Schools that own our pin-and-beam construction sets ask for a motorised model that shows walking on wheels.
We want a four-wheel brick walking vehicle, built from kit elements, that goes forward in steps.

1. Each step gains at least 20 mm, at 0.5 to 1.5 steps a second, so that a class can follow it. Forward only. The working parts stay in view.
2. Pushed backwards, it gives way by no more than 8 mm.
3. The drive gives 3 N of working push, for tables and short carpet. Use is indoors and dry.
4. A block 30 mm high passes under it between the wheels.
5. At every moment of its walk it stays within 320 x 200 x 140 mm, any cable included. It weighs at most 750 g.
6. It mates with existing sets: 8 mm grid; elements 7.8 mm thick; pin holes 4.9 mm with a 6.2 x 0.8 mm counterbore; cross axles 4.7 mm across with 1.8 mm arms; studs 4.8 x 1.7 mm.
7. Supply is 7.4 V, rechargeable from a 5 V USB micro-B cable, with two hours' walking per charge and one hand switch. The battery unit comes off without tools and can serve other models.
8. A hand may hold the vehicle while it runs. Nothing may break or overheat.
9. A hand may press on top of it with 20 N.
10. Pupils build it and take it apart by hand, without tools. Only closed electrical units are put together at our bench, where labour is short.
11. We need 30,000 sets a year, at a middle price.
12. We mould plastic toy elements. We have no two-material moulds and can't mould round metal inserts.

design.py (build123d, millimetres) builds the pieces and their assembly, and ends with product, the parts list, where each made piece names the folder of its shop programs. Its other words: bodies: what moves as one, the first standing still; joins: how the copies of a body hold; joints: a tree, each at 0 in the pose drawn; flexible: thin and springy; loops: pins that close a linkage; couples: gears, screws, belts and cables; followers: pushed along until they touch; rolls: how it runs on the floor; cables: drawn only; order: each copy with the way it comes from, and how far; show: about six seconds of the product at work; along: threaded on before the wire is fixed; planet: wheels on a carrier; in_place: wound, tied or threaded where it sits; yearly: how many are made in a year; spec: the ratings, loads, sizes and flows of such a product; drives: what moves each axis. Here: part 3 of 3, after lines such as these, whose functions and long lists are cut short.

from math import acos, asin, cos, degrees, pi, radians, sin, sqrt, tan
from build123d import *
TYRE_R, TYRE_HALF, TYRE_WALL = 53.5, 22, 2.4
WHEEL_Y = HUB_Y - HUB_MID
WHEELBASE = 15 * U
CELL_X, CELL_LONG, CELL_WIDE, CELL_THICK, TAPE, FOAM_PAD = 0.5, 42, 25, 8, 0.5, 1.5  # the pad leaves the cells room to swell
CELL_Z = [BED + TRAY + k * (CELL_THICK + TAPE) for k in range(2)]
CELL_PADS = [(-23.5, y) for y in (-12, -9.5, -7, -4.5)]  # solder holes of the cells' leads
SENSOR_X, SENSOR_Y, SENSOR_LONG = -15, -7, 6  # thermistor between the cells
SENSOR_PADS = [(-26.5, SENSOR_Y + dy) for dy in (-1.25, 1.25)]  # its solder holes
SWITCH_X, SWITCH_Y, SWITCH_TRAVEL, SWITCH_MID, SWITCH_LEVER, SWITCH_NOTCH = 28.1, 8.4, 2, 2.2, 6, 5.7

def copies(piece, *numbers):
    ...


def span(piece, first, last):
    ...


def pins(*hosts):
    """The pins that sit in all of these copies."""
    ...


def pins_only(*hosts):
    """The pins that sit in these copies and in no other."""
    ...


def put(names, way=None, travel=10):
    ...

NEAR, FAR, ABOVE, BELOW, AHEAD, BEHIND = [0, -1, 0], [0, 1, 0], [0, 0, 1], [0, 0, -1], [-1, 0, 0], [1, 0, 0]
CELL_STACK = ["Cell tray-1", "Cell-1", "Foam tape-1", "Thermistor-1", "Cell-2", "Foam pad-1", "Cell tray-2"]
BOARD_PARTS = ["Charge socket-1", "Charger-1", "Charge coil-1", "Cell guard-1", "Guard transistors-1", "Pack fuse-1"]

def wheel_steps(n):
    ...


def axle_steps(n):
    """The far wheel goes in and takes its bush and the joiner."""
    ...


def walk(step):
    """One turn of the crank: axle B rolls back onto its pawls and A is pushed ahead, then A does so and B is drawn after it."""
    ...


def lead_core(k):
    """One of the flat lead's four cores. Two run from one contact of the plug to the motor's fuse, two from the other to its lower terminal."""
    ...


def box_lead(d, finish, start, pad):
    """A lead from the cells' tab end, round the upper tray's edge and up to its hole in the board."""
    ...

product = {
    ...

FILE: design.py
    # 8000 rpm and 8.4 mN m through 5 x 5 x 5/3 x 3 = 125 would stall at 0.6 N m; the clutch slips first, at 0.07 N m x 3 x 0.93. The tyres skid at about 0.05 N m
    "drives": [{"joint": "crank", "by": ["DC motor-1", "DC motor shaft-1"], "rated": 0.15, "peak": 0.2, "speed": 384, "brake": False}],
    # Rails: two cells in series give 7.4 V, 900 mAh, through the board's protection and a resettable fuse that holds 0.5 A and opens on a short;
    # USB 5 V, 0.6 A feeds the charger, which the thermistor between the cells stops by its two leads.
    # The slide switch is the stop: it turns the board's high-side transistor off, which feeds the box's two contacts and the lamp.
    # The motor hangs on those by the plug and the four-core lead, two cores to each brush. It takes 0.1 to 0.3 A walking and 0.4 A with the clutch slipping.
    # Plus is on the fuse's terminal, and turns the crank anticlockwise as seen from the near side: the way that the clutch is shaped for.
    # Stalled it takes 0.7 A even when hot and on a low pack, over the 0.6 A at which the fuse on its can is sure to trip. There are no brakes or encoders.
    "cables": [
        *[lead_core(k) for k in range(4)],
        *[box_lead(1, "red pvc" if k % 2 else "black pvc", (CELL_X - CELL_LONG / 2, max(y, -10.5), CELL_Z[k // 2] + CELL_THICK / 2), (x, y)) for k, (x, y) in enumerate(CELL_PADS)],
        *[box_lead(TAPE, "white pvc", (SENSOR_X - SENSOR_LONG / 2, y, CELL_Z[1] - TAPE / 2), (x, y)) for x, y in SENSOR_PADS],
    ],
    "order": [
        {"group": "gearmotor", "steps": [
            put(["DC motor-1", "DC motor shaft-1"]), put("Capacitor-1", FAR), put("Motor fuse-1", ABOVE), put("Ring gear-1", NEAR, 15), put("Motor pinion-1", NEAR, 15), put("Motor case-1", FAR, 50),
            {"put": ["Cable tie-1"], "in_place": "tied"}, put("Motor cap-1", FAR, 15),
            put(span("Planet", 1, 3), NEAR, 15), put("Sun carrier-1", NEAR, 15), put(span("Planet", 4, 6), NEAR), put("Output carrier-1", NEAR), put("Motor nose-1", NEAR, 20)]},
        {"group": "board", "steps": [put("Board-1"), put(BOARD_PARTS, ABOVE), put(["Switch body-1", "Switch lever-1"], ABOVE), put(copies("Box contact", 1, 2), ABOVE)]},
        {"group": "battery box", "steps": [put("Box base-1"), *[put(name, ABOVE, 28) for name in (*CELL_STACK, "@board", "Box lid-1")], put(copies("Box screw", 1, 2), BELOW, 37)]},
        {"group": "plug", "steps": [put("Plug body-1"), put(copies("Plug contact", 1, 2), ABOVE), put("Plug cap-1", ABOVE)]},
        *[wheel_steps(n) for n in range(1, 5)],
        {"group": "push rods", "steps": [put("Connector block-2"), put(copies("Push rod", 1, 2), BEHIND)]},
        *[{"group": f"guide rod {k}", "steps": [put(f"Guide rod-{k}"), put(f"Half bush-{k}", AHEAD, 50)]} for k in (1, 2)],
        {"group": "module A", "steps": [
            put("Frame-1"), put(pins("Frame-1"), ABOVE), put(["Frame-2", "Beam 7-3"], ABOVE, 20), put("Frame-3", ABOVE),
            put(pins("Beam 7-4") + pins("Push rod-1") + pins("Push rod-2"), ABOVE), put("Beam 7-4", ABOVE), put("Connector block-1", ABOVE), put("@push rods", ABOVE),
            *[put(names, way) for k, way in ((1, NEAR), (2, FAR))
              for names in (pins("Frame-2", f"Beam 7-{k}") + pins(f"Beam 15-{k + 2}"), f"Beam 7-{k}", f"Beam 15-{k + 2}", pins_only(f"Beam 7-{k}"), f"Pawl-{k}")],
            put(["@guide rod 1", "@guide rod 2"], BEHIND, 50), put(copies("Half bush", 3, 4), AHEAD)]},
        put("Frame-4"), put(pins("Frame-4"), ABOVE), put("Frame-5", ABOVE),
        put(pins("Frame-5", "Beam 15-2"), FAR), put("Beam 15-2", FAR, 20), put(pins("Beam 15-2", "Frame-6"), NEAR), put("Frame-6", NEAR),
        put(pins("Frame-6", "Beam 15-1") + pins("Frame-5", "Beam 15-1"), NEAR, 20), put(pins_only("Frame-6", "Angled beam-1"), FAR),
        {"put": ["Angled beam-1"], "path": [[0, 9, 0], [0, 0, 35]]}, put("Beam 15-1", NEAR, 20),
        put(pins("Motor nose-1"), FAR), put("@gearmotor", FAR, 60),
        put(span("Gear shaft", 1, 3), NEAR, 45), put(["Bush-5", "Gear 12-2"], NEAR, 25), put("Gear 36-1", NEAR, 30), put(["Gear 12-1", "Bush-6"], NEAR, 20), put("Gear 20-1", NEAR, 20), put("Clutch hub-1", NEAR, 20),
        put(pins_only("Beam 15-1", "Angled beam-2"), NEAR), put("Angled beam-2", NEAR), put("Crank-1", FAR), put("Free pin-5", FAR), put("Connecting rod-1", FAR),
        put("@module A", AHEAD, 100), put(copies("Half bush", 5, 6), BEHIND, 35), put("Eye shaft-1", NEAR, 25), put("Rod eye-1", NEAR), put("Rod eye-2", FAR),
        *[put(names, way, 18) for k, way in ((1, NEAR), (2, FAR)) for names in (pins_only(f"Beam 15-{k}", f"Rail guide-{k}") + pins_only(f"Beam 15-{k}"), f"Rail guide-{k}", f"Pawl-{k + 2}")],
        *axle_steps(2), *axle_steps(1),
        put("@battery box", ABOVE, 40), put("@plug", ABOVE),
    ],
    # A step is six ratchet teeth, 31.5 mm of the 32.4 mm stroke here, or five where the two axles' teeth stand out of step
    "show": [{"move": {"switch": SWITCH_TRAVEL}, "seconds": 0.4}, *[half for step in range(4) for half in walk(step)][:-1]],
    "spec": {
        "grams": 650,
        "size": [WHEELBASE + 2 * TYRE_R, 2 * (WHEEL_Y + TYRE_HALF), None], "volts": 7.4,
        "work": [{"drive": "crank", "by": "motor", "out": "body slide", "travel": 32, "newtons": 3, "rated": 150}],
    },
}
